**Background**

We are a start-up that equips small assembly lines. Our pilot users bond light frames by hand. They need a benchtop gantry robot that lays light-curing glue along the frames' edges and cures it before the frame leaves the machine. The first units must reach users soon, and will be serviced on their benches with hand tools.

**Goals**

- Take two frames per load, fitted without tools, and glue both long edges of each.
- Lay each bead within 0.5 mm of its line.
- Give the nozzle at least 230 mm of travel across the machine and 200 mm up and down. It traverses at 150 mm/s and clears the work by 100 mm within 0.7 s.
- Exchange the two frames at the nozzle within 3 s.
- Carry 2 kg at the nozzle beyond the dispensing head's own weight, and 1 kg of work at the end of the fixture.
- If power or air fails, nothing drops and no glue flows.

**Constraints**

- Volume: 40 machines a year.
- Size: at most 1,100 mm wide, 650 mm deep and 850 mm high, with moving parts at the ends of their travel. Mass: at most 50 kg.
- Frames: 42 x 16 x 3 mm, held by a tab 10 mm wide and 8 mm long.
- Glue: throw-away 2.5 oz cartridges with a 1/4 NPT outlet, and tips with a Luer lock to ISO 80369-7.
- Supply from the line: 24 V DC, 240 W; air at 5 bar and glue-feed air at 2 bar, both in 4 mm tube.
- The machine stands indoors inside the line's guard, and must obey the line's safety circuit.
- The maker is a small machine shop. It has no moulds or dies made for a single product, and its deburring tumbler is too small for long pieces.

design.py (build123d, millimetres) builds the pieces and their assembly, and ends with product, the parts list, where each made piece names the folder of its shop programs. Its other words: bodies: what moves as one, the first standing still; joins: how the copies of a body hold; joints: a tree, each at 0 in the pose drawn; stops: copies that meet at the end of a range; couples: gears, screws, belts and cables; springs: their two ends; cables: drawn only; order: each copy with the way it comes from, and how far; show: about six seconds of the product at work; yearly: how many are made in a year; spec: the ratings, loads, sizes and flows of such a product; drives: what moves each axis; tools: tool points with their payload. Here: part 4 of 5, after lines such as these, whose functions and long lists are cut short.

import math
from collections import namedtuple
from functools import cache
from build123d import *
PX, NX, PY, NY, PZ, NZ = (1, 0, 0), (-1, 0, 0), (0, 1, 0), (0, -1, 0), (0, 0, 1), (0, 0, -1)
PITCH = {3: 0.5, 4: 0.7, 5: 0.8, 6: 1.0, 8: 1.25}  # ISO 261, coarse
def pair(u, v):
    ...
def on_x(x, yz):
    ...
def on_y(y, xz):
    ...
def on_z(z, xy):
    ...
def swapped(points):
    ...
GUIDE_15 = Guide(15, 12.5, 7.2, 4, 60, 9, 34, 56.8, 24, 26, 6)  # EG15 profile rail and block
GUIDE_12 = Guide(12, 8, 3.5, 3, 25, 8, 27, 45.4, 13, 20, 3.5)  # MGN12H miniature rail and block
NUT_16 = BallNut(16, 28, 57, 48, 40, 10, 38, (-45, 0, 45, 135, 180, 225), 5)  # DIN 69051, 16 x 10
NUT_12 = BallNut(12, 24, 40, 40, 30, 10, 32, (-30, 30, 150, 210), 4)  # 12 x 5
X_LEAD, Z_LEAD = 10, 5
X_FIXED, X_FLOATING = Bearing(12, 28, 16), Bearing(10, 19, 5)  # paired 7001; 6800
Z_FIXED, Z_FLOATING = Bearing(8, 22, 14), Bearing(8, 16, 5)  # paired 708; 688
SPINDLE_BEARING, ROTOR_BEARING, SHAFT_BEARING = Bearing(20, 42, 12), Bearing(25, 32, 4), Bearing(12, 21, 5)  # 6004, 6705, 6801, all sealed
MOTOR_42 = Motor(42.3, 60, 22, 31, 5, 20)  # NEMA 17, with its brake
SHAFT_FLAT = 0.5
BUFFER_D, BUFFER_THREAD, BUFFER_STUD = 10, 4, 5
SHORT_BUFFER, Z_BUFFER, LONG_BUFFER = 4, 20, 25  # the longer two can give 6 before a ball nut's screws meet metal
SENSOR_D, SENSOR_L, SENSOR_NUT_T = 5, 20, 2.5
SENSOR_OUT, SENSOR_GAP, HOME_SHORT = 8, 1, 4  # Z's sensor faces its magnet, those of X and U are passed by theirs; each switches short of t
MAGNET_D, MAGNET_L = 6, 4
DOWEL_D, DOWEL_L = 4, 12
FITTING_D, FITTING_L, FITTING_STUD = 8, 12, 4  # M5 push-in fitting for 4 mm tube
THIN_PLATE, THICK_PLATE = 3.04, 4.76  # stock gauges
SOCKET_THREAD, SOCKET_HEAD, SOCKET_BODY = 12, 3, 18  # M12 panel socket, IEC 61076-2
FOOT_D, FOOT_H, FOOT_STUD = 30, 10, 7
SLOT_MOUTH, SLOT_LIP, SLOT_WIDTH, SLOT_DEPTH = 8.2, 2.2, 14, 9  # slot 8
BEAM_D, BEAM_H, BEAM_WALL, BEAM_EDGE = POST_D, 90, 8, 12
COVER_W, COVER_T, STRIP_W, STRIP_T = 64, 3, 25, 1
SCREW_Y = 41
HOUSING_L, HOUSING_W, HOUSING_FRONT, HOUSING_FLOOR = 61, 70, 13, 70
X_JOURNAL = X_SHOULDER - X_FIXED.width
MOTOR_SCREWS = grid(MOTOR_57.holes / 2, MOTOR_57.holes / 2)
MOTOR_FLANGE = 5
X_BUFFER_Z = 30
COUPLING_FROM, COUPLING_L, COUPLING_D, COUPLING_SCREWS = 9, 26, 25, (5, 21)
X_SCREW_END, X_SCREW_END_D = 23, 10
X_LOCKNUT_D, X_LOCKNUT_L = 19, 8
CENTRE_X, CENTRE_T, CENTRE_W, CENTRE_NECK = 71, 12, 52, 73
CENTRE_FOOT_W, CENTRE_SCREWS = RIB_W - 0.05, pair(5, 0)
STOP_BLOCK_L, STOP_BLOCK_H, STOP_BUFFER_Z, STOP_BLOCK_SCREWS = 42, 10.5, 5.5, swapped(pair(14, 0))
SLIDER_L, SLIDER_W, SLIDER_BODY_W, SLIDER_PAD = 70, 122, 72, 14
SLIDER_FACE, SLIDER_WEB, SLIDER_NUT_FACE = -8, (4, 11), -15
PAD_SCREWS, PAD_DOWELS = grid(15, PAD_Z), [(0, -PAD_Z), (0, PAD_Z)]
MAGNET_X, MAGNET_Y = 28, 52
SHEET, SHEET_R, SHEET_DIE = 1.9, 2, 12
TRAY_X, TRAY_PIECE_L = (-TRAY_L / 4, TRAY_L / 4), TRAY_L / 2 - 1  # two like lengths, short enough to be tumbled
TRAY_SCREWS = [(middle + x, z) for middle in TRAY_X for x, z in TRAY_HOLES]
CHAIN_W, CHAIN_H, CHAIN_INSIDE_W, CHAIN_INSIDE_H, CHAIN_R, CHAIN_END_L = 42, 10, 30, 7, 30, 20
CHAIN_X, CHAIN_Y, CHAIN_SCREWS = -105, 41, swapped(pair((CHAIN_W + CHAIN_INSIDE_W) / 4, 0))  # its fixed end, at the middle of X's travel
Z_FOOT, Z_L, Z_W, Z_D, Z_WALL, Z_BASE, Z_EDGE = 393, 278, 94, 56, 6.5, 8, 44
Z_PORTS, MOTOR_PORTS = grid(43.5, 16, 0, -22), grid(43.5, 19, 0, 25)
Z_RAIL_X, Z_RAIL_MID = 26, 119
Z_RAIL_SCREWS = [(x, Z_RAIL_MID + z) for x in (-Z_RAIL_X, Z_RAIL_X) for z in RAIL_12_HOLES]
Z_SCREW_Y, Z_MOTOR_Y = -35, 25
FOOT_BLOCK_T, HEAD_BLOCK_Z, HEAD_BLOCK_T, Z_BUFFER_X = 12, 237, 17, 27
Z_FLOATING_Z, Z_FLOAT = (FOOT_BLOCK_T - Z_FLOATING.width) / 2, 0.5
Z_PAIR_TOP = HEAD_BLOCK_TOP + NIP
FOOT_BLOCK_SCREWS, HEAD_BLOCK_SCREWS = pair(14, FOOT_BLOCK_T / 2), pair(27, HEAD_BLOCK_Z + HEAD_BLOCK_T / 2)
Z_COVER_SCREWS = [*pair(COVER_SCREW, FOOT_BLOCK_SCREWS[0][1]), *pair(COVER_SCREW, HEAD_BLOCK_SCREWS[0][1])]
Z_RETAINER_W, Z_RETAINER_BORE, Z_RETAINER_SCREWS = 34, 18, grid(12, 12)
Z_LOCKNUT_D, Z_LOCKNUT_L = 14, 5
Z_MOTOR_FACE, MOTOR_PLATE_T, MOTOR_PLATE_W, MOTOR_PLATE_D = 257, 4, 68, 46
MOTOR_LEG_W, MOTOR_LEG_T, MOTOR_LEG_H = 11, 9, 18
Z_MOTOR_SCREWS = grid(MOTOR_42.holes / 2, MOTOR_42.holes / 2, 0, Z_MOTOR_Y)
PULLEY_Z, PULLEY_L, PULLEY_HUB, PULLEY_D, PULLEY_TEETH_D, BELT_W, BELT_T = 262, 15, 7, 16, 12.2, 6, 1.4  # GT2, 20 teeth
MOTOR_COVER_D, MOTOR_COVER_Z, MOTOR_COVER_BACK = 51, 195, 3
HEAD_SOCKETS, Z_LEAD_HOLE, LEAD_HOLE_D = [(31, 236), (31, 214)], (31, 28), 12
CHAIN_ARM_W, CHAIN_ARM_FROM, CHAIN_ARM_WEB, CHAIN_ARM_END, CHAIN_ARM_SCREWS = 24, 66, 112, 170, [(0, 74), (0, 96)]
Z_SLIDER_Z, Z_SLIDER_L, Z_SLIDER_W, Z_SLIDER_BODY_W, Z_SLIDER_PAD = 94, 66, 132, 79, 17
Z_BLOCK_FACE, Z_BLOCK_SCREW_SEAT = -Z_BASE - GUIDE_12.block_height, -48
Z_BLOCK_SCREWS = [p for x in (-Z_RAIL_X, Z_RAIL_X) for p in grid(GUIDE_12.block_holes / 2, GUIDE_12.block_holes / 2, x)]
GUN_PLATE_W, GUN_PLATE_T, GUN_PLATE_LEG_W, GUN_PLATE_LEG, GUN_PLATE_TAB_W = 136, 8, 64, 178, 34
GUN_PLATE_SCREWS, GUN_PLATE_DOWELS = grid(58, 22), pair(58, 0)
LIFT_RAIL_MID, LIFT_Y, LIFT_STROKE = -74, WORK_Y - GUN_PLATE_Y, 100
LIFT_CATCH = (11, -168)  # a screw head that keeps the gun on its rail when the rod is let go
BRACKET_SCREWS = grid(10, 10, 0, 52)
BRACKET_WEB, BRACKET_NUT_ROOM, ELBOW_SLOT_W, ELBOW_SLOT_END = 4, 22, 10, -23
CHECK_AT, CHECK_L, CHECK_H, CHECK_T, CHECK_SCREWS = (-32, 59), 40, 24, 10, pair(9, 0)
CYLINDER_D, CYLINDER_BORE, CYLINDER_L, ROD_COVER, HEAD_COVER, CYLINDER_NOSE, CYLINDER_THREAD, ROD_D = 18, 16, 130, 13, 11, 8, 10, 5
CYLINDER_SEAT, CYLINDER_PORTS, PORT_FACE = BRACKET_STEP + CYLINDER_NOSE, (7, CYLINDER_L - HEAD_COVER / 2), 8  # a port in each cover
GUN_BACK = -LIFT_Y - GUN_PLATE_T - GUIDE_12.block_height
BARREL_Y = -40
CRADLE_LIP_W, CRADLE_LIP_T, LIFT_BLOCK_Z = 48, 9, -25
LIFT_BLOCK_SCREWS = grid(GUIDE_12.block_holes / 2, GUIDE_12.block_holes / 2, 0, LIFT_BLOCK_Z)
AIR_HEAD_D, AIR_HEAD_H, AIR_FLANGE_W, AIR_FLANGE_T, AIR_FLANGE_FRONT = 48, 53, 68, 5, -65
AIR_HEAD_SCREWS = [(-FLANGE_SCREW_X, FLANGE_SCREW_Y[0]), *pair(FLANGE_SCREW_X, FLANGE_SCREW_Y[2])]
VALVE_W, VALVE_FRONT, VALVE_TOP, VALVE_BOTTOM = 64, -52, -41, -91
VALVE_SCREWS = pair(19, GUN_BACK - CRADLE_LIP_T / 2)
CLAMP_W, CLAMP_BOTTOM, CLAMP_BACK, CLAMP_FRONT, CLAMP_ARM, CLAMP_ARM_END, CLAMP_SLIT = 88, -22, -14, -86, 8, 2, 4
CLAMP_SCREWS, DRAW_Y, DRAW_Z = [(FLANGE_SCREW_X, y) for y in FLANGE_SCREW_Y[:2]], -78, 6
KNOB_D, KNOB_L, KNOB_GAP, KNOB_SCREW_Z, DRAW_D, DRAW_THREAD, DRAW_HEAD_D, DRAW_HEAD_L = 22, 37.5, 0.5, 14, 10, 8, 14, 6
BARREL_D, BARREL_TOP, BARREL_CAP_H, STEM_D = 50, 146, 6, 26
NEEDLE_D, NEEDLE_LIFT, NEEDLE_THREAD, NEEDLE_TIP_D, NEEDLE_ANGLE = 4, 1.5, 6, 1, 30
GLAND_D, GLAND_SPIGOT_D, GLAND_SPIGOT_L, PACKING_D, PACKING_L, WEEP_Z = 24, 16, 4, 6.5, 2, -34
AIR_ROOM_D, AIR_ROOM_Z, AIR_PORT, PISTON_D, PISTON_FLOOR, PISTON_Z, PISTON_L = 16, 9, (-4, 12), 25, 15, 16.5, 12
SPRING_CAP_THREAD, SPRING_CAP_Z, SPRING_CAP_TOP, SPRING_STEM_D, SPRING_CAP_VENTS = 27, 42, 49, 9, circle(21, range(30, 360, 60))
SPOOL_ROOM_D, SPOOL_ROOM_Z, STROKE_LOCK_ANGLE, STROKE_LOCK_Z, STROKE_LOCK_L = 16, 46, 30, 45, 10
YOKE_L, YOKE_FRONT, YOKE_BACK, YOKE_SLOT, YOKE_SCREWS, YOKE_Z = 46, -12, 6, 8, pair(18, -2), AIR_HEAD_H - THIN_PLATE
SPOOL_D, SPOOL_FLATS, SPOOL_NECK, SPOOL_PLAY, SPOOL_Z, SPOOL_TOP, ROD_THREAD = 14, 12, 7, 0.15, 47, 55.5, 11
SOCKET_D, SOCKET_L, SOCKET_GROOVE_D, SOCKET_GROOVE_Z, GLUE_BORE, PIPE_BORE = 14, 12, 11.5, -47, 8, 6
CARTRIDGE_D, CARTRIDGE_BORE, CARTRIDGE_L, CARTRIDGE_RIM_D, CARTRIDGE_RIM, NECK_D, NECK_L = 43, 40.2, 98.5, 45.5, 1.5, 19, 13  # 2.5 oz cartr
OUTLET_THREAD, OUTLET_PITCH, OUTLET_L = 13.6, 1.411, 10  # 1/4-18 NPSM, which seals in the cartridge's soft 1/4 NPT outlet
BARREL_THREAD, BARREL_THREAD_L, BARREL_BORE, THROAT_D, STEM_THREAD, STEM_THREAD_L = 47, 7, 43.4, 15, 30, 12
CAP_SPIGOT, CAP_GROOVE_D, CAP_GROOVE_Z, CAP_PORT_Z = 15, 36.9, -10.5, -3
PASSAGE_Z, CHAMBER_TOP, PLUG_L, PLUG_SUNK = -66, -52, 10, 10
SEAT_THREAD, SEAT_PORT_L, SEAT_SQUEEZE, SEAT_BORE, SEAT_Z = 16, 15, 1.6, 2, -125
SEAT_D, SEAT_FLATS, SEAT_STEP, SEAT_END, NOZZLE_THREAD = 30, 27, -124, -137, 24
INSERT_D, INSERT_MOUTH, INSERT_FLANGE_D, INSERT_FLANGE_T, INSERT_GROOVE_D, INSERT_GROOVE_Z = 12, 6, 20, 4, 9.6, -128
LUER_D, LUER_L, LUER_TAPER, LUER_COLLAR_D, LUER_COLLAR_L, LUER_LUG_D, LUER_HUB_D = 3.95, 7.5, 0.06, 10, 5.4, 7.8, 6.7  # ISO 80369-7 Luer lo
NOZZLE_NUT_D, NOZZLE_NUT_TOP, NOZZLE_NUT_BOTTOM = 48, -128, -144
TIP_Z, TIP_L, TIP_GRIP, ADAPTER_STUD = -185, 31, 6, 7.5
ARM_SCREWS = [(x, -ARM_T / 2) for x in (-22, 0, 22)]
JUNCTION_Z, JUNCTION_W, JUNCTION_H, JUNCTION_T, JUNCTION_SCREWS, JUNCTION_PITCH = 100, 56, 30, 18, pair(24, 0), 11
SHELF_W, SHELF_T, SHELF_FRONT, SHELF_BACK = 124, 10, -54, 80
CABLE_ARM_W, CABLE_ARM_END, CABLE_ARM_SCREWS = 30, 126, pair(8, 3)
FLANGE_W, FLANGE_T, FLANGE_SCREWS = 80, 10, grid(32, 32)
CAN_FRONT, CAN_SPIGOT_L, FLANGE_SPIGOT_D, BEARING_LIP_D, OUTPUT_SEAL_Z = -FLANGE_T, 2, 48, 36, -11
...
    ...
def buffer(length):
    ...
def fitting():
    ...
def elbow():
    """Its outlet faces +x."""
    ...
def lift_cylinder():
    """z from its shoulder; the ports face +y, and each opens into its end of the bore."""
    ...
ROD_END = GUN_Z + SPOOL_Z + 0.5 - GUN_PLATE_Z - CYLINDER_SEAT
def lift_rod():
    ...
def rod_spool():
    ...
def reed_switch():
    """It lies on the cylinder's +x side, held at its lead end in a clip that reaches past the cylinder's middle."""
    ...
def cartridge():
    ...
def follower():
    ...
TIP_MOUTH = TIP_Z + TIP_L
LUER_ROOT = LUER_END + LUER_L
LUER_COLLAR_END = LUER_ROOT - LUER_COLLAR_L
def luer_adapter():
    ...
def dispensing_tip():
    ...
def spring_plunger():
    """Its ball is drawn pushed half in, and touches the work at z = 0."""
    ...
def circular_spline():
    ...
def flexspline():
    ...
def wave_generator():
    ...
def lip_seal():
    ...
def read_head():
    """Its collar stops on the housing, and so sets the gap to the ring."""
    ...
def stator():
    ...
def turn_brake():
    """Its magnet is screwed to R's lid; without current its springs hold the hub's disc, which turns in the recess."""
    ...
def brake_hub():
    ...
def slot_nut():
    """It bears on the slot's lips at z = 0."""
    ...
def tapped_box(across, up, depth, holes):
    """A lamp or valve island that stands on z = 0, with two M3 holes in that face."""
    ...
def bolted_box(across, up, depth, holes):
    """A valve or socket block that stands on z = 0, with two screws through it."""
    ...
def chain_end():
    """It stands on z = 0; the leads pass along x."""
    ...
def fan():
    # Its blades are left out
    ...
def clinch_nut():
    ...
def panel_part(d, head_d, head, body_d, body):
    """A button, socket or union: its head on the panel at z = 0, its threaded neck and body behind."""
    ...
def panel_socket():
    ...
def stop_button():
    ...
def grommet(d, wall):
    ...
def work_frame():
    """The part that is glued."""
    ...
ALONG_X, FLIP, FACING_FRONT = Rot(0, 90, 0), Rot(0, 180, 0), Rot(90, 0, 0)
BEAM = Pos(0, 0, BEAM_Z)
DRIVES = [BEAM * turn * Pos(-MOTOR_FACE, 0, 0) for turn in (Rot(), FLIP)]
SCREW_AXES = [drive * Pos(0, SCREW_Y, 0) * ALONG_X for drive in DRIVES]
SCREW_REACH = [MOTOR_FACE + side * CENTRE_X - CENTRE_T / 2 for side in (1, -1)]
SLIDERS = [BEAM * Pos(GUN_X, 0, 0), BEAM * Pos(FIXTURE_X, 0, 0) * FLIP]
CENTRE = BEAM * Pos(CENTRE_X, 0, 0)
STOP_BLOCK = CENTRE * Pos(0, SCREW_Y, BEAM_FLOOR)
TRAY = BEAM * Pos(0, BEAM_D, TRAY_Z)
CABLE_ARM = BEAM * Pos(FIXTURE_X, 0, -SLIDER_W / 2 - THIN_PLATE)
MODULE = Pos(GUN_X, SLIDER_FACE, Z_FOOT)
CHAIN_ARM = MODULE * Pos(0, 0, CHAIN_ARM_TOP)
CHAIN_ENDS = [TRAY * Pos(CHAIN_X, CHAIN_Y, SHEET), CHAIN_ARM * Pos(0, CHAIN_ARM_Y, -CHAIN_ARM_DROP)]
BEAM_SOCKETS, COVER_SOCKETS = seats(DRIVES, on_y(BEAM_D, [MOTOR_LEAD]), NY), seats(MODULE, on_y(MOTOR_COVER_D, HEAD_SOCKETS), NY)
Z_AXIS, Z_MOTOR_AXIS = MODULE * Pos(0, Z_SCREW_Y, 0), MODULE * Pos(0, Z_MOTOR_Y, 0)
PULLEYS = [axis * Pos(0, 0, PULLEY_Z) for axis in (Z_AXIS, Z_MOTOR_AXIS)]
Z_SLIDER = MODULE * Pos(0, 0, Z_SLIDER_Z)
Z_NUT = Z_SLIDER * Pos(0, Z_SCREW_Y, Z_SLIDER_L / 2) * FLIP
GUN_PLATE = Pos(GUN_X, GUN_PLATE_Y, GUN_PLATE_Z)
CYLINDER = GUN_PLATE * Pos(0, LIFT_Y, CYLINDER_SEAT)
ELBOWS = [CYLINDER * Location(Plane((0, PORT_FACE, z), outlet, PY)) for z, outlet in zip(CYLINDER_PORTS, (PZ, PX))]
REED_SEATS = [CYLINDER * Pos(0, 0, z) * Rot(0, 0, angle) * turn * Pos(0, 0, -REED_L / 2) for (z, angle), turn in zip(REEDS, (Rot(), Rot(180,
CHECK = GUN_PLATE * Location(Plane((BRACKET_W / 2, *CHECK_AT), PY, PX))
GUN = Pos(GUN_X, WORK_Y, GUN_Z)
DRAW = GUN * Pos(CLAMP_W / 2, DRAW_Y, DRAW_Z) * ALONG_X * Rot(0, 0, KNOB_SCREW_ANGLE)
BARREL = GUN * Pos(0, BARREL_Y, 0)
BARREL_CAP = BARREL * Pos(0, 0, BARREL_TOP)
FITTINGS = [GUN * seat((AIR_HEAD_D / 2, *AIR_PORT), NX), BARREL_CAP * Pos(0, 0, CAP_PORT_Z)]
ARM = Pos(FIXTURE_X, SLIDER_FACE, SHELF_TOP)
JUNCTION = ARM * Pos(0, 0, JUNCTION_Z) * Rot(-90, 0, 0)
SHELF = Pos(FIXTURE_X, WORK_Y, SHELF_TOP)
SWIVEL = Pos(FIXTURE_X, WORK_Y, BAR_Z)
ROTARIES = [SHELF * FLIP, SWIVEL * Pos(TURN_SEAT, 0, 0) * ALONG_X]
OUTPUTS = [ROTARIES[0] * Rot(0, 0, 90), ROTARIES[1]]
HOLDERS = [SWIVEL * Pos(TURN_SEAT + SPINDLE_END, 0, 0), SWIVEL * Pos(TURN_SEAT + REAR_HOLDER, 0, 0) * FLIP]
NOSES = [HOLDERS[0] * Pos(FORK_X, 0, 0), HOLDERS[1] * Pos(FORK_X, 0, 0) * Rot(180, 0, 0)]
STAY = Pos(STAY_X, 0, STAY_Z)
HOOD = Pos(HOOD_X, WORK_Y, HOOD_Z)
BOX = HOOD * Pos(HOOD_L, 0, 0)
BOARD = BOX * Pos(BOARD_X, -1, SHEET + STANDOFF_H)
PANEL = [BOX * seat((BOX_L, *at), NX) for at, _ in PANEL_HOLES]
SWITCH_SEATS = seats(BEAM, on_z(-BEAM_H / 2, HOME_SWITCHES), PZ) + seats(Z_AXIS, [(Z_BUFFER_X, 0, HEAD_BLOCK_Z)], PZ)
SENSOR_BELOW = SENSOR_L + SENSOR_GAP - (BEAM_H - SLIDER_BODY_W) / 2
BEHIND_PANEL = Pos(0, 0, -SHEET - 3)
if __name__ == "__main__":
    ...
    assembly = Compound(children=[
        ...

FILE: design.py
        *[p * cap_screw(4, 12) for p in seats(SCREW_AXES, on_z(-MOTOR_FLANGE, MOTOR_SCREWS), PZ)],  # Beam motor screw
        *[p * panel_socket() for p in (*BEAM_SOCKETS, COVER_SOCKETS[0])],  # Drive socket
        CENTRE * make_centre_block(),  # Centre block-1
        *[p * cap_screw(4, 20) for p in seats(CENTRE, on_y(BEAM_D, swapped(CENTRE_SCREWS)), NY)],  # Centre block screw
        STOP_BLOCK * make_stop_block(),  # Stop block-1
        *[p * cap_screw(5, 16) for p in seats(STOP_BLOCK, on_z(-BEAM_WALL, STOP_BLOCK_SCREWS), PZ)],  # Stop block screw
        *[p * Pos(0, 0, reach) * inner_ring(X_FLOATING) for p, reach in zip(SCREW_AXES, SCREW_REACH)],  # Floating bearing inner ring
        *[p * Pos(0, 0, reach) * outer_ring(X_FLOATING) for p, reach in zip(SCREW_AXES, SCREW_REACH)],  # Floating bearing outer ring

        *[p * buffer(LONG_BUFFER) for p in seats(DRIVES, on_x(HOUSING_L, swapped(pair(X_BUFFER_Z, SCREW_Y))), NX)],  # Long buffer
        Z_AXIS * seat((-Z_BUFFER_X, 0, HEAD_BLOCK_Z), PZ) * buffer(Z_BUFFER),  # Z buffer-1
        *[STOP_BLOCK * seat((side * CENTRE_T / 2, 0, STOP_BUFFER_Z), (-side, 0, 0)) * buffer(SHORT_BUFFER) for side in (-1, 1)],  # Short buffer
        Z_AXIS * Pos(Z_BUFFER_X, 0, FOOT_BLOCK_T) * buffer(SHORT_BUFFER),  # Short buffer-3
        *[p * Pos(0, 0, out) * ring(0, SENSOR_D, -SENSOR_L, 0) for p, out in zip(SWITCH_SEATS, (SENSOR_BELOW, SENSOR_BELOW, SENSOR_OUT))],  # Home switch
        *[p * thin_nut(SENSOR_D, 7, SENSOR_NUT_T) for p in SWITCH_SEATS],  # Switch nut
        *[p * seat((MAGNET_X, MAGNET_Y, side * SLIDER_BODY_W / 2), (0, 0, -side)) * ring(0, MAGNET_D, -MAGNET_L, 0) for p, side in zip(SLIDERS, (-1, 1))],  # Home magnet
        Z_SLIDER * Pos(Z_BUFFER_X, Z_SCREW_Y, Z_SLIDER_L / 2) * ring(0, MAGNET_D, -MAGNET_L, 0),  # Home magnet-3
        *[p * Pos(0, 0, -DOWEL_L / 2) * dowel(DOWEL_D, DOWEL_L) for p in seats(SLIDERS, on_y(SLIDER_FACE, PAD_DOWELS), PY) + seats(GUN_PLATE, on_y(0, GUN_PLATE_DOWELS), PY)],  # Dowel
        *[p * cap_screw(5, 25) for p in seats(SLIDERS, on_y(SLIDER_WEB[1], PAD_SCREWS), NY)],  # Pad screw
        *[TRAY * Pos(x, 0, 0) * make_cable_tray() for x in TRAY_X],  # Cable tray
        *[p * button_screw(4, 8) for p in seats(BEAM, on_y(BEAM_D + SHEET, TRAY_SCREWS), NY)],  # Tray screw
        CABLE_ARM * make_cable_arm(),  # Cable arm-1
        *[p * button_screw(3, 8) for p in seats(CABLE_ARM, on_z(0, CABLE_ARM_SCREWS), PZ)],  # Cable arm screw
        MODULE * make_z_body(),  # Z body-1
        *[MODULE * Pos(x, -Z_BASE, Z_RAIL_MID) * rail(GUIDE_12) for x in (-Z_RAIL_X, Z_RAIL_X)],  # Z rail
        *[p * cap_screw(3, 10) for p in seats(MODULE, on_y(-Z_BASE - GUIDE_12.seat, Z_RAIL_SCREWS), PY)],  # Z rail screw
        *[Z_SLIDER * Pos(x, -Z_BASE, 0) * guide_block(GUIDE_12) for x in (-Z_RAIL_X, Z_RAIL_X)],  # Z guide block
        Z_SLIDER * make_z_slider(),  # Z slider-1
        *[p * cap_screw(3, 30) for p in seats(Z_SLIDER, on_y(Z_BLOCK_SCREW_SEAT, Z_BLOCK_SCREWS), PY)],  # Z slider screw
        Z_NUT * ball_nut(NUT_12),  # Z ball nut-1
        *[p * cap_screw(4, 20) for p in seats(Z_NUT, on_z(-NUT_12.flange_length, nut_screws(NUT_12)), PZ)],  # Z nut screw
        Z_AXIS * z_ball_screw(),  # Z ball screw-1
        MODULE * make_foot_block(),  # Foot block-1
        *[p * cap_screw(4, 16) for p in seats(MODULE, on_y(0, FOOT_BLOCK_SCREWS), NY)],  # Foot block screw
        Z_AXIS * Pos(0, 0, Z_FLOATING_Z) * inner_ring(Z_FLOATING),  # Z floating bearing inner ring-1
        Z_AXIS * Pos(0, 0, Z_FLOATING_Z) * outer_ring(Z_FLOATING),  # Z floating bearing outer ring-1
        MODULE * Pos(0, 0, HEAD_BLOCK_Z) * make_head_block(),  # Head block-1
        Z_AXIS * Pos(0, 0, Z_PAIR_TOP - Z_FIXED.width) * inner_ring(Z_FIXED),  # Z fixed bearing inner ring-1
        Z_AXIS * Pos(0, 0, Z_PAIR_TOP - Z_FIXED.width) * outer_ring(Z_FIXED),  # Z fixed bearing outer ring-1
        Z_AXIS * Pos(0, 0, Z_PAIR_TOP) * make_z_retainer(),  # Z retainer-1
        *[p * sunk_screw(3, 8) for p in seats(Z_AXIS, on_z(Z_PAIR_TOP + THIN_PLATE, Z_RETAINER_SCREWS), NZ)],  # Z retainer screw
        Z_AXIS * Pos(0, 0, Z_PAIR_TOP) * locknut(Z_FIXED.bore, Z_LOCKNUT_D, Z_LOCKNUT_L, 12),  # Z locknut-1
        MODULE * Pos(0, 0, Z_MOTOR_FACE) * make_motor_plate(),  # Motor plate-1
        *[p * cap_screw(4, 25) for p in seats(MODULE, on_y(MOTOR_LEG_T, HEAD_BLOCK_SCREWS), NY)],  # Head block screw
        Z_MOTOR_AXIS * Pos(0, 0, Z_MOTOR_FACE) * motor_case(MOTOR_42),  # Z motor-1
        Z_MOTOR_AXIS * Pos(0, 0, Z_MOTOR_FACE) * motor_shaft(MOTOR_42),  # Z motor shaft-1
        *[p * cap_screw(3, 8) for p in seats(MODULE, on_z(Z_MOTOR_FACE + MOTOR_PLATE_T, Z_MOTOR_SCREWS), NZ)],  # Z motor screw
        *[p * pulley() for p in PULLEYS],  # Pulley
        *[p * set_screw(3, 5) for p in seats(PULLEYS, [(0, SHAFT_FLAT - MOTOR_42.shaft / 2 - 5, PULLEY_HUB / 2)], PY)],  # Pulley set screw
        MODULE * Pos(0, (Z_SCREW_Y + Z_MOTOR_Y) / 2, PULLEY_Z + PULLEY_HUB + 0.5) * belt(),  # Belt-1
        MODULE * Pos(0, -Z_D, 0) * make_z_cover(),  # Z cover-1
        MODULE * Pos(0, STRIP_T - Z_D, Z_L / 2) * FACING_FRONT * Rot(0, 0, 90) * make_z_strip(),  # Z strip-1
        *[p * sunk_screw(3, 8) for p in seats(MODULE, on_y(-Z_D, Z_COVER_SCREWS), PY)],  # Z cover screw
        MODULE * Pos(0, 0, MOTOR_COVER_Z) * make_motor_cover(),  # Motor cover-1
        COVER_SOCKETS[1] * panel_socket(),  # Signal socket-1
        *[p * Pos(0, 0, -MOTOR_COVER_BACK - 3) * thin_nut(SOCKET_THREAD, 14, 3) for p in COVER_SOCKETS],  # Socket nut
        MODULE * Pos(*Z_LEAD_HOLE, MOTOR_COVER_Z) * grommet(LEAD_HOLE_D, THIN_PLATE),  # Motor grommet-1
        MODULE * Pos(0, 0, Z_L) * make_top_plate(),  # Top plate-1
        *[p * button_screw(3, 8) for p in seats(MODULE, on_z(Z_L + THIN_PLATE, Z_PORTS + MOTOR_PORTS), NZ)],  # Top plate screw
        MODULE * Pos(0, 0, -THIN_PLATE) * make_foot_plate(),  # Foot plate-1
        *[p * button_screw(3, 8) for p in seats(MODULE, on_z(-THIN_PLATE, Z_PORTS), PZ)],  # Foot plate screw
        MODULE * Pos(0, 0, MOTOR_COVER_Z - THIN_PLATE) * make_motor_floor(),  # Motor floor-1
        *[p * button_screw(3, 8) for p in seats(MODULE, on_z(MOTOR_COVER_Z - THIN_PLATE, MOTOR_PORTS), PZ)],  # Motor floor screw
        CHAIN_ARM * make_chain_arm(),  # Chain arm-1
        *[p * button_screw(3, 8) for p in seats(CHAIN_ARM, on_z(THIN_PLATE, CHAIN_ARM_SCREWS), NZ)],  # Chain arm screw
        *[p * chain_end() for p in CHAIN_ENDS],  # Chain end
        *[p * button_screw(3, 8) for p in seats(CHAIN_ENDS, on_z(-SHEET, CHAIN_SCREWS), PZ)],  # Chain end screw
        GUN_PLATE * make_gun_plate(),  # Gun plate-1
        *[p * cap_screw(4, 12) for p in seats(GUN_PLATE, on_y(4 - GUN_PLATE_T, GUN_PLATE_SCREWS), PY)],  # Gun plate screw
        GUN_PLATE * make_cylinder_bracket(),  # Cylinder bracket-1
        *[p * cap_screw(4, 10) for p in seats(GUN_PLATE, on_y(-4, BRACKET_SCREWS), NY)],  # Bracket screw
        GUN_PLATE * Pos(0, -GUN_PLATE_T, LIFT_RAIL_MID) * rail(GUIDE_12),  # Lift rail-1
        *[p * cap_screw(3, 10) for p in seats(GUN_PLATE, on_y(-GUN_PLATE_T - GUIDE_12.seat, LIFT_RAIL_SCREWS), PY)],  # Lift rail screw
        GUN_PLATE * seat(on_y(-GUN_PLATE_T, [LIFT_CATCH])[0], PY) * cap_screw(5, 8),  # Lift stop screw-1
        GUN * Pos(0, GUN_BACK + GUIDE_12.block_height, LIFT_BLOCK_Z) * guide_block(GUIDE_12),  # Lift guide block-1
        CYLINDER * lift_cylinder(),  # Lift cylinder-1
        CYLINDER * lift_rod(),  # Lift rod-1
        CYLINDER * Pos(0, 0, -BRACKET_WEB - 3) * thin_nut(CYLINDER_THREAD, 14, 3),  # Cylinder nut-1
        *[p * elbow() for p in ELBOWS],  # Air elbow
        *[p * reed_switch() for p in REED_SEATS],  # Lift switch
        CHECK * bolted_box(CHECK_L, CHECK_H, CHECK_T, tuple(CHECK_SCREWS)),  # Check valve-1
        *[p * cap_screw(3, 16) for p in seats(CHECK, on_z(CHECK_T, CHECK_SCREWS), NZ)],  # Check valve screw
        GUN * Pos(0, 0, SPOOL_TOP) * thin_nut(ROD_D, 8, 2.5),  # Rod nut-1
        GUN * rod_spool(),  # Rod spool-1
        GUN * Pos(0, 0, YOKE_Z) * make_rod_yoke(),  # Rod yoke-1
        *[p * sunk_screw(3, 10) for p in seats(GUN, on_z(AIR_HEAD_H, YOKE_SCREWS), NZ)],  # Yoke screw
        GUN * make_cradle(),  # Cradle-1
        *[p * cap_screw(3, 12) for p in seats(GUN, on_y(GUN_BACK - CRADLE_LIP_T, LIFT_BLOCK_SCREWS), PY)],  # Cradle screw
        GUN * make_barrel_clamp(),  # Barrel clamp-1
        *[p * cap_screw(4, 25) for p in seats(GUN, on_z(AIR_FLANGE_T, CLAMP_SCREWS), NZ)],  # Clamp fixing screw
        DRAW * make_draw_screw(),  # Draw screw-1
        DRAW * Pos(0, 0, KNOB_FOOT) * make_clamp_knob(),  # Clamp knob-1
        DRAW * seat((0, DRAW_THREAD / 2 - SHAFT_FLAT_DEPTH + 6, KNOB_FOOT + KNOB_SCREW_Z), NY) * set_screw(4, 6),  # Knob set screw-1
        GUN * make_air_head(),  # Air head-1
        *[p * cap_screw(4, 12) for p in seats(GUN, on_z(AIR_FLANGE_T, AIR_HEAD_SCREWS), NZ)],  # Air head screw
        GUN * make_valve_block(),  # Valve block-1
        *[p * cap_screw(4, 60) for p in seats(GUN, on_z(VALVE_BOTTOM, VALVE_SCREWS), PZ)],  # Valve block screw
        GUN * seat((0, GUN_BACK - PLUG_SUNK - 1, PASSAGE_Z), NY) * set_screw(6, PLUG_L),  # Passage plug-1
        GUN * make_gland_sleeve(),  # Gland sleeve-1
        *[GUN * Pos(0, 0, z) * o_ring(4, 1.5) for z in (VALVE_TOP - GLAND_SPIGOT_L - PACKING_L / 2, GLAND_SPIGOT_L + PACKING_L / 2)],  # Needle seal
        GUN * make_needle(),  # Needle-1
        GUN * Pos(0, 0, PISTON_Z) * make_piston(),  # Piston-1
        GUN * Pos(0, 0, PISTON_Z + PISTON_L / 2) * o_ring(21.3, 2),  # Piston seal-1
        GUN * Pos(0, 0, PISTON_Z + PISTON_L) * make_valve_spring(),  # Valve spring-1
        GUN * make_spring_cap(),  # Spring cap-1
        GUN * Rot(0, 0, STROKE_LOCK_ANGLE) * seat((SPRING_CAP_THREAD / 2 + STROKE_LOCK_L, 0, STROKE_LOCK_Z), NX) * set_screw(4, STROKE_LOCK_L),  # Stroke lock screw-1
        GUN * make_valve_seat(),  # Valve seat-1
        GUN * Pos(0, 0, SEAT_TOP + SEAT_SQUEEZE / 2) * o_ring(9.5, 2),  # Seat seal-1
        GUN * make_seat_insert(),  # Seat insert-1
        GUN * Pos(0, 0, INSERT_GROOVE_Z) * o_ring(9.3, 1.5),  # Insert seal-1
        GUN * luer_adapter(),  # Luer adapter-1
        GUN * dispensing_tip(),  # Dispensing tip-1
        GUN * make_nozzle_nut(),  # Nozzle nut-1
        BARREL * make_glue_barrel(),  # Glue barrel-1
        BARREL * cartridge(),  # Cartridge-1
        BARREL * follower(),  # Cartridge follower-1
        BARREL * make_feed_pipe(),  # Feed pipe-1
        BARREL * Pos(0, 0, SOCKET_GROOVE_Z) * o_ring(11.2, 1.5),  # Barrel seal-1
        BARREL_CAP * make_barrel_cap(),  # Barrel cap-1
        BARREL_CAP * Pos(0, 0, CAP_GROOVE_Z) * o_ring(36.5, 2),  # Cap seal-1
        *[p * fitting() for p in FITTINGS],  # Air fitting
        ARM * make_drop_arm(),  # Drop arm-1
        JUNCTION * bolted_box(JUNCTION_W, JUNCTION_H, JUNCTION_T, tuple(JUNCTION_SCREWS)),  # Socket block-1
        *[p * cap_screw(3, 25) for p in seats(JUNCTION, on_z(JUNCTION_T, JUNCTION_SCREWS), NZ)],  # Socket block screw
        SHELF * make_shelf(),  # Shelf-1
        *[p * cap_screw(6, 25) for p in seats(ARM, on_z(-SHELF_T, ARM_SCREWS), PZ)],  # Shelf screw
        *[p * make_rotary_flange() for p in ROTARIES],  # Rotary flange
        *[p * Pos(0, 0, z) * lip_seal() for p in ROTARIES for z in (OUTPUT_SEAL_Z, MOTOR_SEAL_Z)],  # Lip seal
        *[p * cap_screw(5, 20) for p in seats(ROTARIES, on_z(SHELF_T, FLANGE_SCREWS), NZ)],  # Flange screw
        *[p * make_rotary_housing() for p in ROTARIES],  # Rotary housing
        *[p * cap_screw(3, 16) for p in seats(ROTARIES, on_z(-3.2, CAN_SCREWS), NZ)],  # Rotary housing screw
        *[p * make_rotary_lid() for p in ROTARIES],  # Rotary lid
        *[p * make_spindle() for p in OUTPUTS],  # Spindle
        *[p * Pos(0, 0, -BEARING_HALF) * inner_ring(SPINDLE_BEARING) for p in ROTARIES],  # Spindle bearing inner ring
        *[p * Pos(0, 0, -BEARING_HALF) * outer_ring(SPINDLE_BEARING) for p in ROTARIES],  # Spindle bearing outer ring
        *[p * Pos(0, 0, BEARING_HALF) * locknut(SPINDLE_D, SPINDLE_NUT_D, SPINDLE_NUT_L, HUB_D) for p in ROTARIES],  # Spindle locknut
        *[p * ring(SPRING_PIN_D - 1.2, SPRING_PIN_D, 0, NOSE_D) for p in seats(OUTPUTS, [(0, -NOSE_D / 2, SPINDLE_PIN_Z)], NY)],  # Spindle pin
        *[p * flexspline() for p in OUTPUTS],  # Flexspline
        *[p * cap_screw(3, 8) for p in seats(OUTPUTS, on_z(HUB_Z - CUP_BOSS, HUB_SCREWS), PZ)],  # Flexspline screw
        *[p * circular_spline() for p in ROTARIES],  # Circular spline
        *[p * cap_screw(3, 12) for p in seats(ROTARIES, on_z(WALL_FRONT + SPLINE_T, SPLINE_SCREWS), NZ)],  # Circular spline screw
        *[p * wave_generator() for p in ROTARIES],  # Wave generator
        *[p * cap_screw(3, 30) for p in seats(ROTARIES, on_z(ROTOR_END, WAVE_SCREWS), PZ)],  # Wave generator screw
        *[p * make_rotor_shaft() for p in ROTARIES],  # Rotor shaft
        *[p * Pos(0, 0, z) * inner_ring(ROTOR_BEARING) for p in ROTARIES for z in (WALL_BACK, ROTOR_END)],  # Rotor bearing inner ring
        *[p * Pos(0, 0, z) * outer_ring(ROTOR_BEARING) for p in ROTARIES for z in (WALL_BACK, ROTOR_END)],  # Rotor bearing outer ring
        *[p * stator() for p in ROTARIES],  # Stator
        *[p * ring(ROTOR_SEAT_D + 0.04, ROTOR_D, STATOR_FRONT - STATOR_L, STATOR_FRONT) for p in ROTARIES],  # Rotor
        *[p * Pos(0, 0, SHAFT_BEARING_Z) * inner_ring(SHAFT_BEARING) for p in ROTARIES],  # Shaft bearing inner ring
        *[p * Pos(0, 0, SHAFT_BEARING_Z) * outer_ring(SHAFT_BEARING) for p in ROTARIES],  # Shaft bearing outer ring
        *[p * ring(CUP_BOSS_D + 0.04, ENCODER_D, HUB_STEP - ENCODER_T, HUB_STEP) for p in ROTARIES],  # Encoder ring
        *[p * read_head() for p in seats(ROTARIES, [(0, ENCODER_D / 2 + READ_GAP, ENCODER_Z)], NY)],  # Encoder read head
        OUTPUTS[0] * make_swivel_shaft(),  # Swivel shaft-1
        SWIVEL * make_swivel_bracket(),  # Swivel bracket-1
        *[p * set_screw(5, 10) for p in seats(SWIVEL, on_x(SHAFT_D / 2 - SHAFT_FLAT_DEPTH + 10, [(0, z) for z in SWIVEL_SET_Z]), NX)],  # Swivel set screw
        SWIVEL * Pos(0, STOP_PIN_R, SWIVEL_TOP - STOP_PIN_SEAT) * dowel(STOP_PIN_D, STOP_PIN_L),  # Stop pin-1
        OUTPUTS[1] * make_turn_shaft(),  # Turn shaft-1
        ROTARIES[1] * turn_brake(),  # R brake-1
        *[p * cap_screw(3, 25) for p in seats(ROTARIES[1], on_z(BRAKE_BACK, BRAKE_SCREWS), PZ)],  # Brake screw
        OUTPUTS[1] * brake_hub(),  # Brake hub-1
        OUTPUTS[1] * seat((0, SHAFT_D / 2 - SHAFT_FLAT_DEPTH + 5, BRAKE_SET_Z), NY) * set_screw(3, 5),  # Brake hub screw-1
        *[p * make_holder() for p in HOLDERS],  # Holder
        *[p * set_screw(5, 16) for p in seats(HOLDERS, on_y(SHAFT_D / 2 - SHAFT_FLAT_DEPTH + 16, HOLDER_SET_SCREWS), NY)],  # Holder set screw
        *[p * make_work_nose() for p in NOSES],  # Work nose
        *[p * cap_screw(4, 20) for p in seats(HOLDERS, on_y(HOLDER_W / 2 - 4.5, FORK_SCREWS), NY)],  # Nose screw
        *[p * Pos(JAW_L - WORK_TAB_L, 0, -THIN_PLATE / 2) * work_frame() for p in NOSES],  # Work frame
        *[p * Pos(PLUNGER_X, 0, 0) * seat(at, into) * spring_plunger() for p in NOSES for at, into in (((0, PLUNGER_Y, -THIN_PLATE / 2), PZ), ((0, WORK_TAB_W / 2, 0), NY))],  # Spring plunger
        STAY * make_hood_stay(),  # Hood stay-1
        *[STAY * Pos(-SLOT_LIP, y, z) * ALONG_X * Rot(0, 0, 90) * slot_nut() for y, z in STAY_SCREWS],  # Slot nut
        *[p * cap_screw(6, 20) for p in seats(STAY, on_x(STAY_T, STAY_SCREWS), NX)],  # Stay screw
        HOOD * make_hood(),  # Hood-1
        *[p * cap_screw(6, 20) for p in seats(STAY, on_y(STAY_FRONT + STAY_FOOT_T, [(STAY_FOOT_SCREW_X, z) for z in STAY_SCREW_Z]), NY)],  # Hood screw
        BOX * make_box_shell(),  # Box shell-1
        *[p * button_screw(4, 8) for p in seats(BOX, on_x(SHEET, BOX_SCREWS), NX)],  # Box screw
        HOOD * Pos(LAMP_X, BLOCK_W / 2 - HOOD_WALL, LAMP_Z) * Rot(90, 0, 90) * tapped_box(LAMP_L, LAMP_H, LAMP_T, tuple(LAMP_SCREWS)),  # Curing lamp-1
        *[p * cap_screw(3, 25) for p in seats(HOOD, on_y(BLOCK_W / 2, LAMP_HOLES), NY)],  # Lamp screw
        BOX * seat((0, *LAMP_LEAD), PX) * grommet(LEAD_HOLE_D, SHEET),  # Lamp grommet-1
        BOX * seat((GROMMET[0], BLOCK_W / 2, GROMMET[1]), NY) * grommet(GROMMET_D, SHEET),  # Box grommet-1
        BOX * make_box_drawer(),  # Box drawer-1
        *[p * clinch_nut() for p in seats(BOX, on_y(DRAWER_BACK - SHEET, DRAWER_SCREWS), PY) + seats(CHAIN_ARM, on_z(-SHEET, CHAIN_ARM_SCREWS), PZ)],  # Clinch nut
        *[p * button_screw(3, 6) for p in seats(BOX, on_y(BLOCK_W / 2, DRAWER_SCREWS), NY)],  # Drawer screw
        *[BOX * Pos(x, y, SHEET) * ring(3, CLINCH_HOLE, 0, STANDOFF_H) for x, y in STANDOFFS],  # Standoff
        BOARD * make_controller_board(),  # Controller board-1
        *[p * button_screw(3, 6) for p in seats(BOARD, on_z(BOARD_T, BOARD_SCREWS), NZ)],  # Board screw
        BOX * Pos(BOX_L - SHEET, *ISLAND_AT) * Rot(0, -90, 0) * tapped_box(ISLAND_W, ISLAND_H, ISLAND_L, tuple(ISLAND_SCREWS)),  # Valve island-1

        *[p * button_screw(3, 6) for p in seats(BOX, on_x(BOX_L, ISLAND_HOLES), NX)],  # Island screw
        BOX * Pos(BOX_L - SHEET, *FAN_AT) * Rot(0, -90, 0) * fan(),  # Fan-1
        *[p * button_screw(3, 8) for p in seats(BOX, on_x(BOX_L, FAN_HOLES), NX)],  # Fan screw
        PANEL[0] * stop_button(),  # Stop button-1
        PANEL[0] * BEHIND_PANEL * thin_nut(STOP_D, 27, 3),  # Stop button nut-1
        PANEL[1] * panel_part(START_D, 19, 3, 14, 22),  # Start button-1
        PANEL[1] * BEHIND_PANEL * thin_nut(START_D, 19, 3),  # Start button nut-1
        PANEL[2] * panel_socket(),  # Supply socket-1
        PANEL[3] * panel_socket(),  # Signal socket-2
        PANEL[4] * panel_socket(),  # Pendant socket-1
        *[p * panel_part(UNION_D, 15, 10, 10, 16) for p in PANEL[5:]],  # Air union
        *[p * BEHIND_PANEL * thin_nut(UNION_D, 14, 3) for p in PANEL[2:]],  # Panel nut
    ])


# ================================================================ product
PLATE, PROFILE, SHEET_STEEL = "aluminium 6061-T6", "aluminium 6063-T6", "steel DC01"
SHAFT_STEEL, STAINLESS = "steel C45", "stainless steel 303"
ORANGE, YELLOW, GREY, NATURAL = "#f5a000 paint", "#e2e200 paint", "#8a9296 paint", "aluminium"


def made(material, finish, *names, **more):
    return {name: {"folder": name.lower().replace(" ", "_"), "material": material, "finish": finish, **more} for name in names}


def standard(bought, *names, **more):
    return {name: {"bought": bought, **more} for name in names}


def unit(bought, finish, material, grams, *threads):
    return {"bought": bought, "finish": finish, "material": material, "grams": grams, **({"threads": list(threads)} if threads else {})}


def thread(male, d, start, end, pitch=None):
    start, end = [(0, 0, p) if isinstance(p, (int, float)) else p for p in (start, end)]
    return {"male": male, "d": d, "pitch": pitch or PITCH[d], "from": list(start), "to": list(end)}


def tapped_holes(points, into, d, depth):
    return [thread(False, d, point, tuple(Vector(point) + Vector(into) * depth)) for point in points]


def rings(name):
    return [f"{name} inner ring", f"{name} outer ring"]


def bearing_pair(name, bought, grams):
    return dict(zip(rings(name), (unit(bought, "steel", "bearing steel", grams * share) for share in (0.4, 0.6))))


def copies(name, last, first=1):
    return [f"{name}-{k}" for k in range(first, last + 1)]


def twin(k, name, each=1):
    """The copies of one of two like drives."""
    return copies(name, (k + 1) * each, k * each + 1)


def ones(*names):
    return [f"{name}-1" for name in names]


X_SET, U_SET = (f"ball screw {NUT_16.screw} x {X_LEAD} with flanged nut, {reach + X_FLOATING.width - X_SCREW_END:g} long" for reach in SCREW_REACH)
Z_SET = f"ball screw {NUT_12.screw} x {Z_LEAD} with flanged nut, {PULLEY_Z + PULLEY_L - Z_FLOATING_Z:g} long"
BEAM_MOTOR, Z_MOTOR = "stepper motor 57 x 56, 1.26 N m, 1.2 mH, 24 V 4 A", "stepper motor 42 x 60 with spring-applied brake, 0.45 N m, 2.5 mH, 24 V 2 A"
TURN_BRAKE = "slim spring-applied brake 60 x 23, bore 12, 1 N m, 24 V 8 W"
GEAR_SET, FRAMELESS = "strain wave reducer set CSD-14-50, short cup, 50:1", "frameless brushless motor 50 x 12 with Hall sensors, 0.18 N m, 3300 rpm, 24 V 3 A"
AIR_CYLINDER, CARTRIDGE = "air cylinder 16 x 100, double acting, magnetic piston, 7 bar", "throw-away glue cartridge 2.5 oz with follower, light-tight, 1/4 NPT outlet"
X_THREAD = thread(True, X_FIXED.bore, X_JOURNAL - X_LOCKNUT_L - 1, X_JOURNAL + 1, 1)

PIECES = {
    **made(PLATE, ORANGE, "Base plate", "Support post", "Holder", "Work nose", "Hood", "Hood stay", "Top plate", "Foot plate", "Motor floor"),
    **made(PROFILE, "#a5b5ad paint", "Left post", "Right post"),
    **made(PROFILE, "#b4bcc0 paint", "Beam"),
    **made(PROFILE, GREY, "Beam cover", "Z body", "Z cover", "Motor cover"),
    **made(PLATE, "#a5b5ad paint", "End cap"),
    **made("rubber NBR", "#4a4a50 rubber", "Beam strip", "Z strip"),
    **made("rubber NBR", "#e89a10 rubber", "Dust lip"),
    **made(PLATE, NATURAL, "Screw housing", "X retainer", "Centre block", "Stop block", "Beam slider", "Cable arm", "Foot block", "Head block", "Z retainer", "Motor plate", "Z slider"),
    **made("mild steel S235", "blackened steel", "Guide plate"),
    **made("mild steel S235", YELLOW, "Rod yoke"),
    **made(SHEET_STEEL, GREY, "Cable tray", "Chain arm"),
    **made(SHEET_STEEL, ORANGE, "Box shell", "Box drawer"),
    **made(PLATE, "#2a2424 paint", "Gun plate"),
    **made(PLATE, "#1ebef2 paint", "Cylinder bracket"),
    **made(PLATE, "#08436b paint", "Barrel clamp", threads=tapped_holes([(-CLAMP_W / 2, DRAW_Y, DRAW_Z)], PX, DRAW_THREAD, CLAMP_ARM)),
    **made(PLATE, "#0a6e0a paint", "Rotary flange"),
    **made(PLATE, YELLOW, "Cradle", "Gland sleeve", "Drop arm", "Shelf", "Swivel bracket"),
    **made(PLATE, "#e01ce2 paint", "Clamp knob"),
    **made("brass C360", "brass", "Draw screw", threads=[thread(True, DRAW_THREAD, -CLAMP_W, KNOB_FOOT + 1.5)]),
    **made(PLATE, YELLOW, "Air head", threads=[thread(False, SPRING_CAP_THREAD, AIR_HEAD_H, SPRING_CAP_RUN, 1), thread(False, STEM_THREAD, (0, BARREL_Y, AIR_HEAD_H), (0, BARREL_Y, STEM_THREAD_END), 1.5)]),
    **made(PLATE, YELLOW, "Spring cap", threads=[thread(True, SPRING_CAP_THREAD, SPRING_CAP_Z, SPRING_CAP_TOP, 1)]),
    **made(PLATE, YELLOW, "Valve block", threads=[thread(False, SEAT_THREAD, VALVE_BOTTOM, VALVE_BOTTOM + SEAT_PORT_L - 2.25, 1.5)]),
    **made(STAINLESS, "stainless steel", "Valve seat", threads=[thread(True, SEAT_THREAD, SEAT_TOP - 2, VALVE_BOTTOM + 3, 1.5), thread(True, NOZZLE_THREAD, SEAT_END, SEAT_STEP - 2, 1)]),
    **made(PLATE, ORANGE, "Nozzle nut", threads=[thread(False, NOZZLE_THREAD, NOZZLE_NUT_TOP, NOZZLE_NUT_FLOOR + 3, 1)]),
    **made("acetal (POM)", "white plastic", "Seat insert"),
    **made(STAINLESS, "stainless steel", "Feed pipe", threads=[thread(True, OUTLET_THREAD, PIPE_TOP, NECK_END + 2, OUTLET_PITCH)]),
    **made(STAINLESS, "stainless steel", "Needle", threads=[thread(True, 3, PISTON_Z + NEEDLE_THREAD, PISTON_Z + 1.1)]),
    **made("brass C360", "brass", "Piston", threads=[thread(False, 3, 0, NEEDLE_THREAD + 1)]),
    **made("spring steel", "steel", "Valve spring"),
    **made(PLATE, YELLOW, "Glue barrel", threads=[thread(False, BARREL_THREAD, BARREL_TOP, RIM_SEAT + 2, 1), thread(True, STEM_THREAD, STEM_TOP, AIR_HEAD_H - 3, 1.5)]),
    **made(PLATE, YELLOW, "Barrel cap", threads=[thread(True, BARREL_THREAD, CAP_SHOULDER, -1.6, 1)]),
    **made(PLATE, YELLOW, "Rotary housing", threads=[thread(False, LID_THREAD, CAN_BACK + LID_PILOT_L + 0.5, LID_THREAD_Z, 1)]),
    **made(PLATE, YELLOW, "Rotary lid", threads=[thread(True, LID_THREAD, LID_THREAD_Z, CAN_BACK + LID_PILOT_L + 2, 1)]),
    **made(SHAFT_STEEL, "blackened steel", "Spindle", "Rotor shaft"),
    **made(SHAFT_STEEL, "steel", "Swivel shaft", "Turn shaft"),
    **made("FR4", "green plastic", "Controller board"),

    # Screws, the needle and the rotary lids go in with medium thread lock, the passage plug with thread sealant, the rotary flanges with flange sealant
    **standard("ISO4762 M3x8", "Z motor screw", "Flexspline screw"),
    **standard("ISO4762 M3x10", "End cap screw", "Z rail screw", "Lift rail screw"),
    **standard("ISO4762 M3x12", "Circular spline screw", "Cradle screw"),
    **standard("ISO4762 M3x16", "Rotary housing screw", "Check valve screw"),
    **standard("ISO4762 M3x25", "Lamp screw", "Socket block screw", "Brake screw"),
    **standard("ISO4762 M3x30", "Z slider screw", "Wave generator screw"),
    **standard("ISO4762 M4x10", "Bracket screw"),
    **standard("ISO4762 M4x12", "Beam motor screw", "Gun plate screw", "Air head screw", finish="blackened steel"),
    **standard("ISO4762 M4x14", "Beam rail screw"),
    **standard("ISO4762 M4x16", "Foot block screw"),
    **standard("ISO4762 M4x20", "Z nut screw", "Nose screw", "Centre block screw"),
    **standard("ISO4762 M4x25", "Head block screw", "Clamp fixing screw", finish="blackened steel"),
    **standard("ISO4762 M4x50", "Slider screw"),
    **standard("ISO4762 M4x60", "Valve block screw"),
    **standard("ISO4762 M5x8", "Lift stop screw", finish="blackened steel"),
    **standard("ISO4762 M5x16", "Housing screw", "Stop block screw"),
    **standard("ISO4762 M5x20", "Ball nut screw", "Flange screw"),
    **standard("ISO4762 M5x25", "Pad screw"),
    **standard("ISO4762 M6x16", "Post screw"),
    **standard("ISO4762 M6x20", "Stay screw", "Hood screw"),
    **standard("ISO4762 M6x25", "Support screw", "Shelf screw"),
    **standard("ISO4762 M8x25", "Beam screw"),
    **standard("ISO7380 M3x6", "Clip screw", "Drawer screw", "Board screw", "Island screw"),
    **standard("ISO7380 M3x8", "Beam cover screw", "Cable arm screw", "Top plate screw", "Foot plate screw", "Motor floor screw", "Chain arm screw", "Chain end screw", "Fan screw", finish="blackened steel"),
    **standard("ISO7380 M4x8", "Tray screw", "Box screw"),
    **standard("ISO10642 M3x8", "X retainer screw", "Z retainer screw", "Z cover screw"),
    **standard("ISO10642 M3x10", "Yoke screw"),
    **standard("ISO10642 M4x10", "Guide plate screw"),
    **standard("ISO4026 M3x5", "Pulley set screw", "Brake hub screw"),
    **standard("ISO4026 M4x6", "Coupling set screw", "Knob set screw"),
    **standard("ISO4026 M5x10", "Swivel set screw"),
    **standard("ISO4026 M5x16", "Holder set screw"),
    **standard("ISO4026 M6x10", "Passage plug"),
    **standard("ISO4035 M5", "Rod nut"),
    **standard("ISO2338 4x12", "Dowel"),
    **standard("CLINCH M3", "Clinch nut"),
    **standard("STANDOFF M3x8", "Standoff"),
    **standard("ORING 4x1.5", "Needle seal", material="rubber FKM"),
    **standard("ORING 21.3x2", "Piston seal", material="rubber NBR"),
    **standard("ORING 9.5x2", "Seat seal", material="rubber FKM"),
    **standard("ORING 9.3x1.5", "Insert seal", material="rubber FKM"),
    **standard("ORING 11.2x1.5", "Barrel seal", material="rubber FKM"),
    **standard("ORING 36.5x2", "Cap seal", material="rubber FKM"),
    **standard("BEARING 6800", *rings("Floating bearing")),
    **standard("BEARING 688", *rings("Z floating bearing")),
    **standard("BEARING 6004", *rings("Spindle bearing")),
    **standard("BEARING 6801", *rings("Shaft bearing")),
    **bearing_pair("Fixed bearing", "angular contact bearing pair 7001 DB, 12 x 28 x 16", 45),
    **bearing_pair("Z fixed bearing", "angular contact bearing pair 708 DB, 8 x 22 x 14", 25),
    **bearing_pair("Rotor bearing", "sealed thin-section ball bearing 6705, 25 x 32 x 4", 7),
    "Spindle pin": unit("slotted spring pin ISO 8752 3 x 18", "blackened steel", "spring steel", 0.6),
    "Stop pin": unit("hardened dowel pin ISO 8734 8 x 45", "steel", "hardened steel", 17.6),
    "Stroke lock screw": unit("set screw M4 x 10 with brass tip", "blackened steel", "steel", 0.8, thread(True, 4, 0, -STROKE_LOCK_L)),
    "Lip seal": unit("rotary shaft lip seal 25 x 32 x 4", "black rubber", "rubber NBR", 1.3),
    "Spring plunger": unit("short spring plunger M4 x 5 with ball and thread lock patch, 8 to 14 N", "stainless steel", "stainless steel", 0.4, thread(True, PLUNGER_D, PLUNGER_OUT + PLUNGER_L, PLUNGER_OUT)),

    # The work frames are the customer's own parts, not bought ones
    "Work frame": {**unit("frame to be glued, 42 x 16 x 3", ORANGE, "aluminium", 3), "prop": True},
    "Foot": unit("rubber foot 30 x 10 with M6 stud", "black rubber", "rubber NBR", 14, thread(True, 6, 0, -FOOT_STUD)),
    **{name: unit(f"polyurethane buffer {BUFFER_D} x {length} with M4 stud, 95 Shore A", "black rubber", "rubber PU", grams, thread(True, BUFFER_THREAD, 0, -BUFFER_STUD))
       for name, length, grams in (("Long buffer", LONG_BUFFER, 3), ("Z buffer", Z_BUFFER, 2.5), ("Short buffer", SHORT_BUFFER, 1))},
    "Beam rail": unit("profile rail EGR15, 540 long", "steel", "hardened steel", 675),
    "Beam guide block": unit("linear guide block EGH15CA", "steel", "hardened steel", 150, *tapped_holes(block_holes(GUIDE_15), PY, 4, GUIDE_15.thread_depth)),
    **{name: unit("miniature rail MGNR12, 200 long", finish, "hardened steel", 130) for name, finish in (("Z rail", "brass"), ("Lift rail", "steel"))},
    **{name: unit("linear guide block MGN12H", "steel", "hardened steel", 54, *tapped_holes(block_holes(GUIDE_12), PY, 3, GUIDE_12.thread_depth)) for name in ("Z guide block", "Lift guide block")},
    "X ball screw": unit(X_SET, "steel", "hardened steel", 510, X_THREAD),
    "X ball nut": unit(X_SET, "steel", "hardened steel", 240),
    "U ball screw": unit(U_SET, "steel", "hardened steel", 320, X_THREAD),
    "U ball nut": unit(U_SET, "steel", "hardened steel", 240),
    "Z ball screw": unit(Z_SET, "steel", "hardened steel", 195, thread(True, Z_FIXED.bore, Z_PAIR_TOP - 1, Z_PAIR_TOP + Z_LOCKNUT_L + 1, 1)),
    "Z ball nut": unit(Z_SET, "steel", "hardened steel", 130),
    "X locknut": unit("self-locking bearing locknut M12x1", "blackened steel", "steel", 10, thread(False, X_FIXED.bore, 0, X_LOCKNUT_L, 1)),
    "Z locknut": unit("self-locking bearing locknut M8x1", "blackened steel", "steel", 4, thread(False, Z_FIXED.bore, 0, Z_LOCKNUT_L, 1)),
    "Spindle locknut": unit("self-locking bearing locknut M20x1", "blackened steel", "steel", 19, thread(False, SPINDLE_D, 0, SPINDLE_NUT_L, 1)),
    "Beam motor": unit(BEAM_MOTOR, "black paint", "steel", 675),
    "Beam motor shaft": unit(BEAM_MOTOR, "steel", "steel", 28),
    "Z motor": unit(Z_MOTOR, "black paint", "steel", 460, *tapped_holes(motor_holes(MOTOR_42), NZ, 3, 4.5)),
    "Z motor shaft": unit(Z_MOTOR, "steel", "steel", 12),
    "Coupling": unit("helical beam coupling 25 x 26, bores 8 and 10", NATURAL, "aluminium", 28, *tapped_holes(on_y(-COUPLING_D / 2, [(0, z) for z in COUPLING_SCREWS]), PY, 4, 8)),
    "Pulley": unit("timing pulley GT2, 20 teeth, bore 5", NATURAL, "aluminium", 6, *tapped_holes([(0, -PULLEY_D / 2, PULLEY_HUB / 2)], PY, 3, 5.5)),
    "Belt": unit("timing belt GT2-160, 6 wide", "black rubber", "rubber CR", 2),
    "Home switch": unit("Hall proximity sensor M5, switches at 4 mT, NPN, 24 V 10 mA", "stainless steel", "stainless steel", 3, thread(True, SENSOR_D, 0, -SENSOR_L, 0.5)),
    "Home magnet": unit("magnet N42, 6 x 4", "nickel", "NdFeB", 0.85),
    "Switch nut": unit("lock nut M5x0.5", "nickel", "brass", 0.5, thread(False, SENSOR_D, 0, SENSOR_NUT_T, 0.5)),
    "Lift cylinder": unit(AIR_CYLINDER, ORANGE, "stainless steel", 85, thread(True, CYLINDER_THREAD, 0, -CYLINDER_NOSE, 1),
                          *tapped_holes([(0, PORT_FACE, z) for z in CYLINDER_PORTS], NY, 5, FITTING_STUD + 1)),
    "Lift rod": unit(AIR_CYLINDER, "chrome", "stainless steel", 25, thread(True, ROD_D, ROD_END, ROD_END + ROD_THREAD)),
    "Air fitting": unit("push-in fitting M5 for 4 mm tube", "nickel", "brass", 3, thread(True, 5, 0, -FITTING_STUD)),
    "Air elbow": unit("swivel push-in elbow M5 for 4 mm tube", "nickel", "brass", 4, thread(True, 5, 0, -FITTING_STUD)),
    "Cylinder nut": unit("mounting nut M10x1", "nickel", "brass", 2.2, thread(False, CYLINDER_THREAD, 0, 3, 1)),
    "Rod spool": unit("floating joint connector M5, 14 x 8.5", "blackened steel", "steel", 5.5, thread(False, ROD_D, SPOOL_TOP, SPOOL_Z)),
    "Lift switch": unit("reed switch with clip for a 16 bore cylinder, 24 V 40 mA", "black plastic", "PA66", 1.5),
    "Check valve": unit("double pilot-operated check valve with manual release, 4 mm push-in, 7 bar", "grey plastic", "aluminium", 25),
    "Cartridge": unit(CARTRIDGE, "black plastic", "HDPE", 16, thread(False, OUTLET_THREAD, NECK_END, NECK_END + NECK_L - 0.5, OUTLET_PITCH)),
    "Cartridge follower": unit(CARTRIDGE, "white plastic", "LDPE", 3),
    "Luer adapter": unit("Luer lock adapter, male, M5 stud with seal", "stainless steel", "stainless steel", 7, thread(True, 5, NOZZLE_NUT_BOTTOM, NOZZLE_NUT_BOTTOM + ADAPTER_STUD),
                         thread(False, LUER_LUG_D, LUER_COLLAR_END, LUER_ROOT, 2.5)),
    "Dispensing tip": unit("tapered dispensing tip, Luer lock, 1.2 bore, 31 long", "#5a6a78 plastic", "PP", 0.5, thread(True, LUER_LUG_D, LUER_COLLAR_END, TIP_MOUTH, 2.5)),
    "Circular spline": unit(GEAR_SET, "steel", "steel", 32),
    "Flexspline": unit(GEAR_SET, "steel", "steel", 8),
    "Wave generator": unit(GEAR_SET, "steel", "steel", 22, *tapped_holes(on_z(WAVE_BACK, WAVE_SCREWS), PZ, 3, WAVE_T)),
    "Stator": unit(FRAMELESS, "copper", "steel", 75),
    "Rotor": unit(FRAMELESS, "steel", "steel", 27),
    "R brake": unit(TURN_BRAKE, "black paint", "steel", 290),
    "Brake hub": unit(TURN_BRAKE, "steel", "steel", 50, *tapped_holes([(0, BRAKE_HUB_D / 2, BRAKE_SET_Z)], NY, 3, (BRAKE_HUB_D - SHAFT_D) / 2)),
    "Encoder ring": unit(f"magnetic encoder ring {ENCODER_D} x {CUP_BOSS_D} x {ENCODER_T}", "black plastic", "ferrite", 7),
    "Encoder read head": unit("magnetic encoder read head M6 with thread lock patch, 5 V 20 mA", "stainless steel", "stainless steel", 5, thread(True, READ_HEAD_D, 0, READ_HEAD_L, 0.5)),
    "Slot nut": unit("T-slot nut M6 for slot 8", "zinc steel", "steel", 8, thread(False, 6, 1.5, -5.5)),
    "Curing lamp": unit("UV LED curing lamp 365 nm, 24 V 10 W", "black paint", "aluminium", 60, *tapped_holes(on_z(0, swapped(LAMP_SCREWS)), PZ, 3, 6)),
    "Valve island": unit("solenoid valve island, one 5/3 and two 3/2 valves that vent at rest, exhaust throttles, pressure switch, 24 V 3 W, 7 bar", "grey plastic", "aluminium", 150,
                         *tapped_holes(on_z(0, swapped(ISLAND_SCREWS)), PZ, 3, 6)),
    "Box grommet": unit("rubber grommet for a 36 hole", "black rubber", "rubber EPDM", 1.6),
    "Motor grommet": unit("rubber grommet for a 12 hole in 3 sheet", "black rubber", "rubber EPDM", 0.6),
    "Lamp grommet": unit("rubber grommet for a 12 hole in 2 sheet", "black rubber", "rubber EPDM", 0.5),
    "Cable clip": unit("screw-on wire saddle 29 x 32", "black plastic", "PA66", 2),
    "Chain end": unit("energy chain, 30 x 7 inside, R 30, 250 long, with two end brackets and captive nuts", "black plastic", "PA66", 25, *tapped_holes(on_z(0, CHAIN_SCREWS), PZ, 3, CHAIN_H)),
    "Fan": unit("fan 40 x 10 with filter mat and M3 inserts, 24 V 1.2 W", "black plastic", "PBT", 16, *tapped_holes(on_z(0, FAN_SCREWS), PZ, 3, FAN_T)),
    "Socket block": unit("feed-through block with four keyed M8 sockets, 30 V, one of 3 poles for 4 A, one of 5 poles for 3 A and two of 6 poles for 1.5 A", "black plastic", "PA66", 45),
    "Stop button": unit("latching emergency stop switch 22 mm, 2 NC, 24 V 10 A", "#c81e1e plastic", "PA6", 45, thread(True, STOP_D, 0, -9, 1)),
    "Stop button nut": unit("panel nut M22x1", "black plastic", "PA6", 2, thread(False, STOP_D, 0, 3, 1)),
    "Start button": unit("push button switch 16 mm, NO, 24 V 1 A", "#1e9632 plastic", "PA6", 10, thread(True, START_D, 0, -9, 1)),
    "Start button nut": unit("panel nut M16x1", "black plastic", "PA6", 1, thread(False, START_D, 0, 3, 1)),
    **{name: unit(f"panel socket M12, {poles}", "nickel", "brass", 14, thread(True, SOCKET_THREAD, 0, -9, 1)) for name, poles in (
        ("Supply socket", "L-coded DC power, 4 poles, 24 V 16 A"), ("Drive socket", "6 poles, 8 A"), ("Signal socket", "A-coded, 8 poles"), ("Pendant socket", "B-coded, 5 poles"))},
    "Socket nut": unit("panel nut M12x1", "nickel", "brass", 1.4, thread(False, SOCKET_THREAD, 0, 3, 1)),
    "Air union": unit("bulkhead push-in union for 4 mm tube", "nickel", "brass", 12, thread(True, UNION_D, 0, -9, 1)),
    "Panel nut": unit("panel nut M12x1", "nickel", "brass", 1.4, thread(False, UNION_D, 0, 3, 1)),
}


# ---------------------------------------------------------------- what moves as one
def screw_body(k, screw):
    return [screw, *twin(k, "Fixed bearing inner ring"), *twin(k, "Floating bearing inner ring"), *twin(k, "X locknut"), *twin(k, "Coupling"), *twin(k, "Coupling set screw", 2), *twin(k, "Beam motor shaft")]


def carriage(k, nut):
    return [nut, *twin(k, "Beam guide block", 2), *twin(k, "Guide plate"), *twin(k, "Guide plate screw", 8), *twin(k, "Beam slider"), *twin(k, "Slider screw", 4),
            *twin(k, "Ball nut screw", 6), *twin(k, "Home magnet"), *twin(k, "Dowel", 2), *twin(k, "Pad screw", 4)]
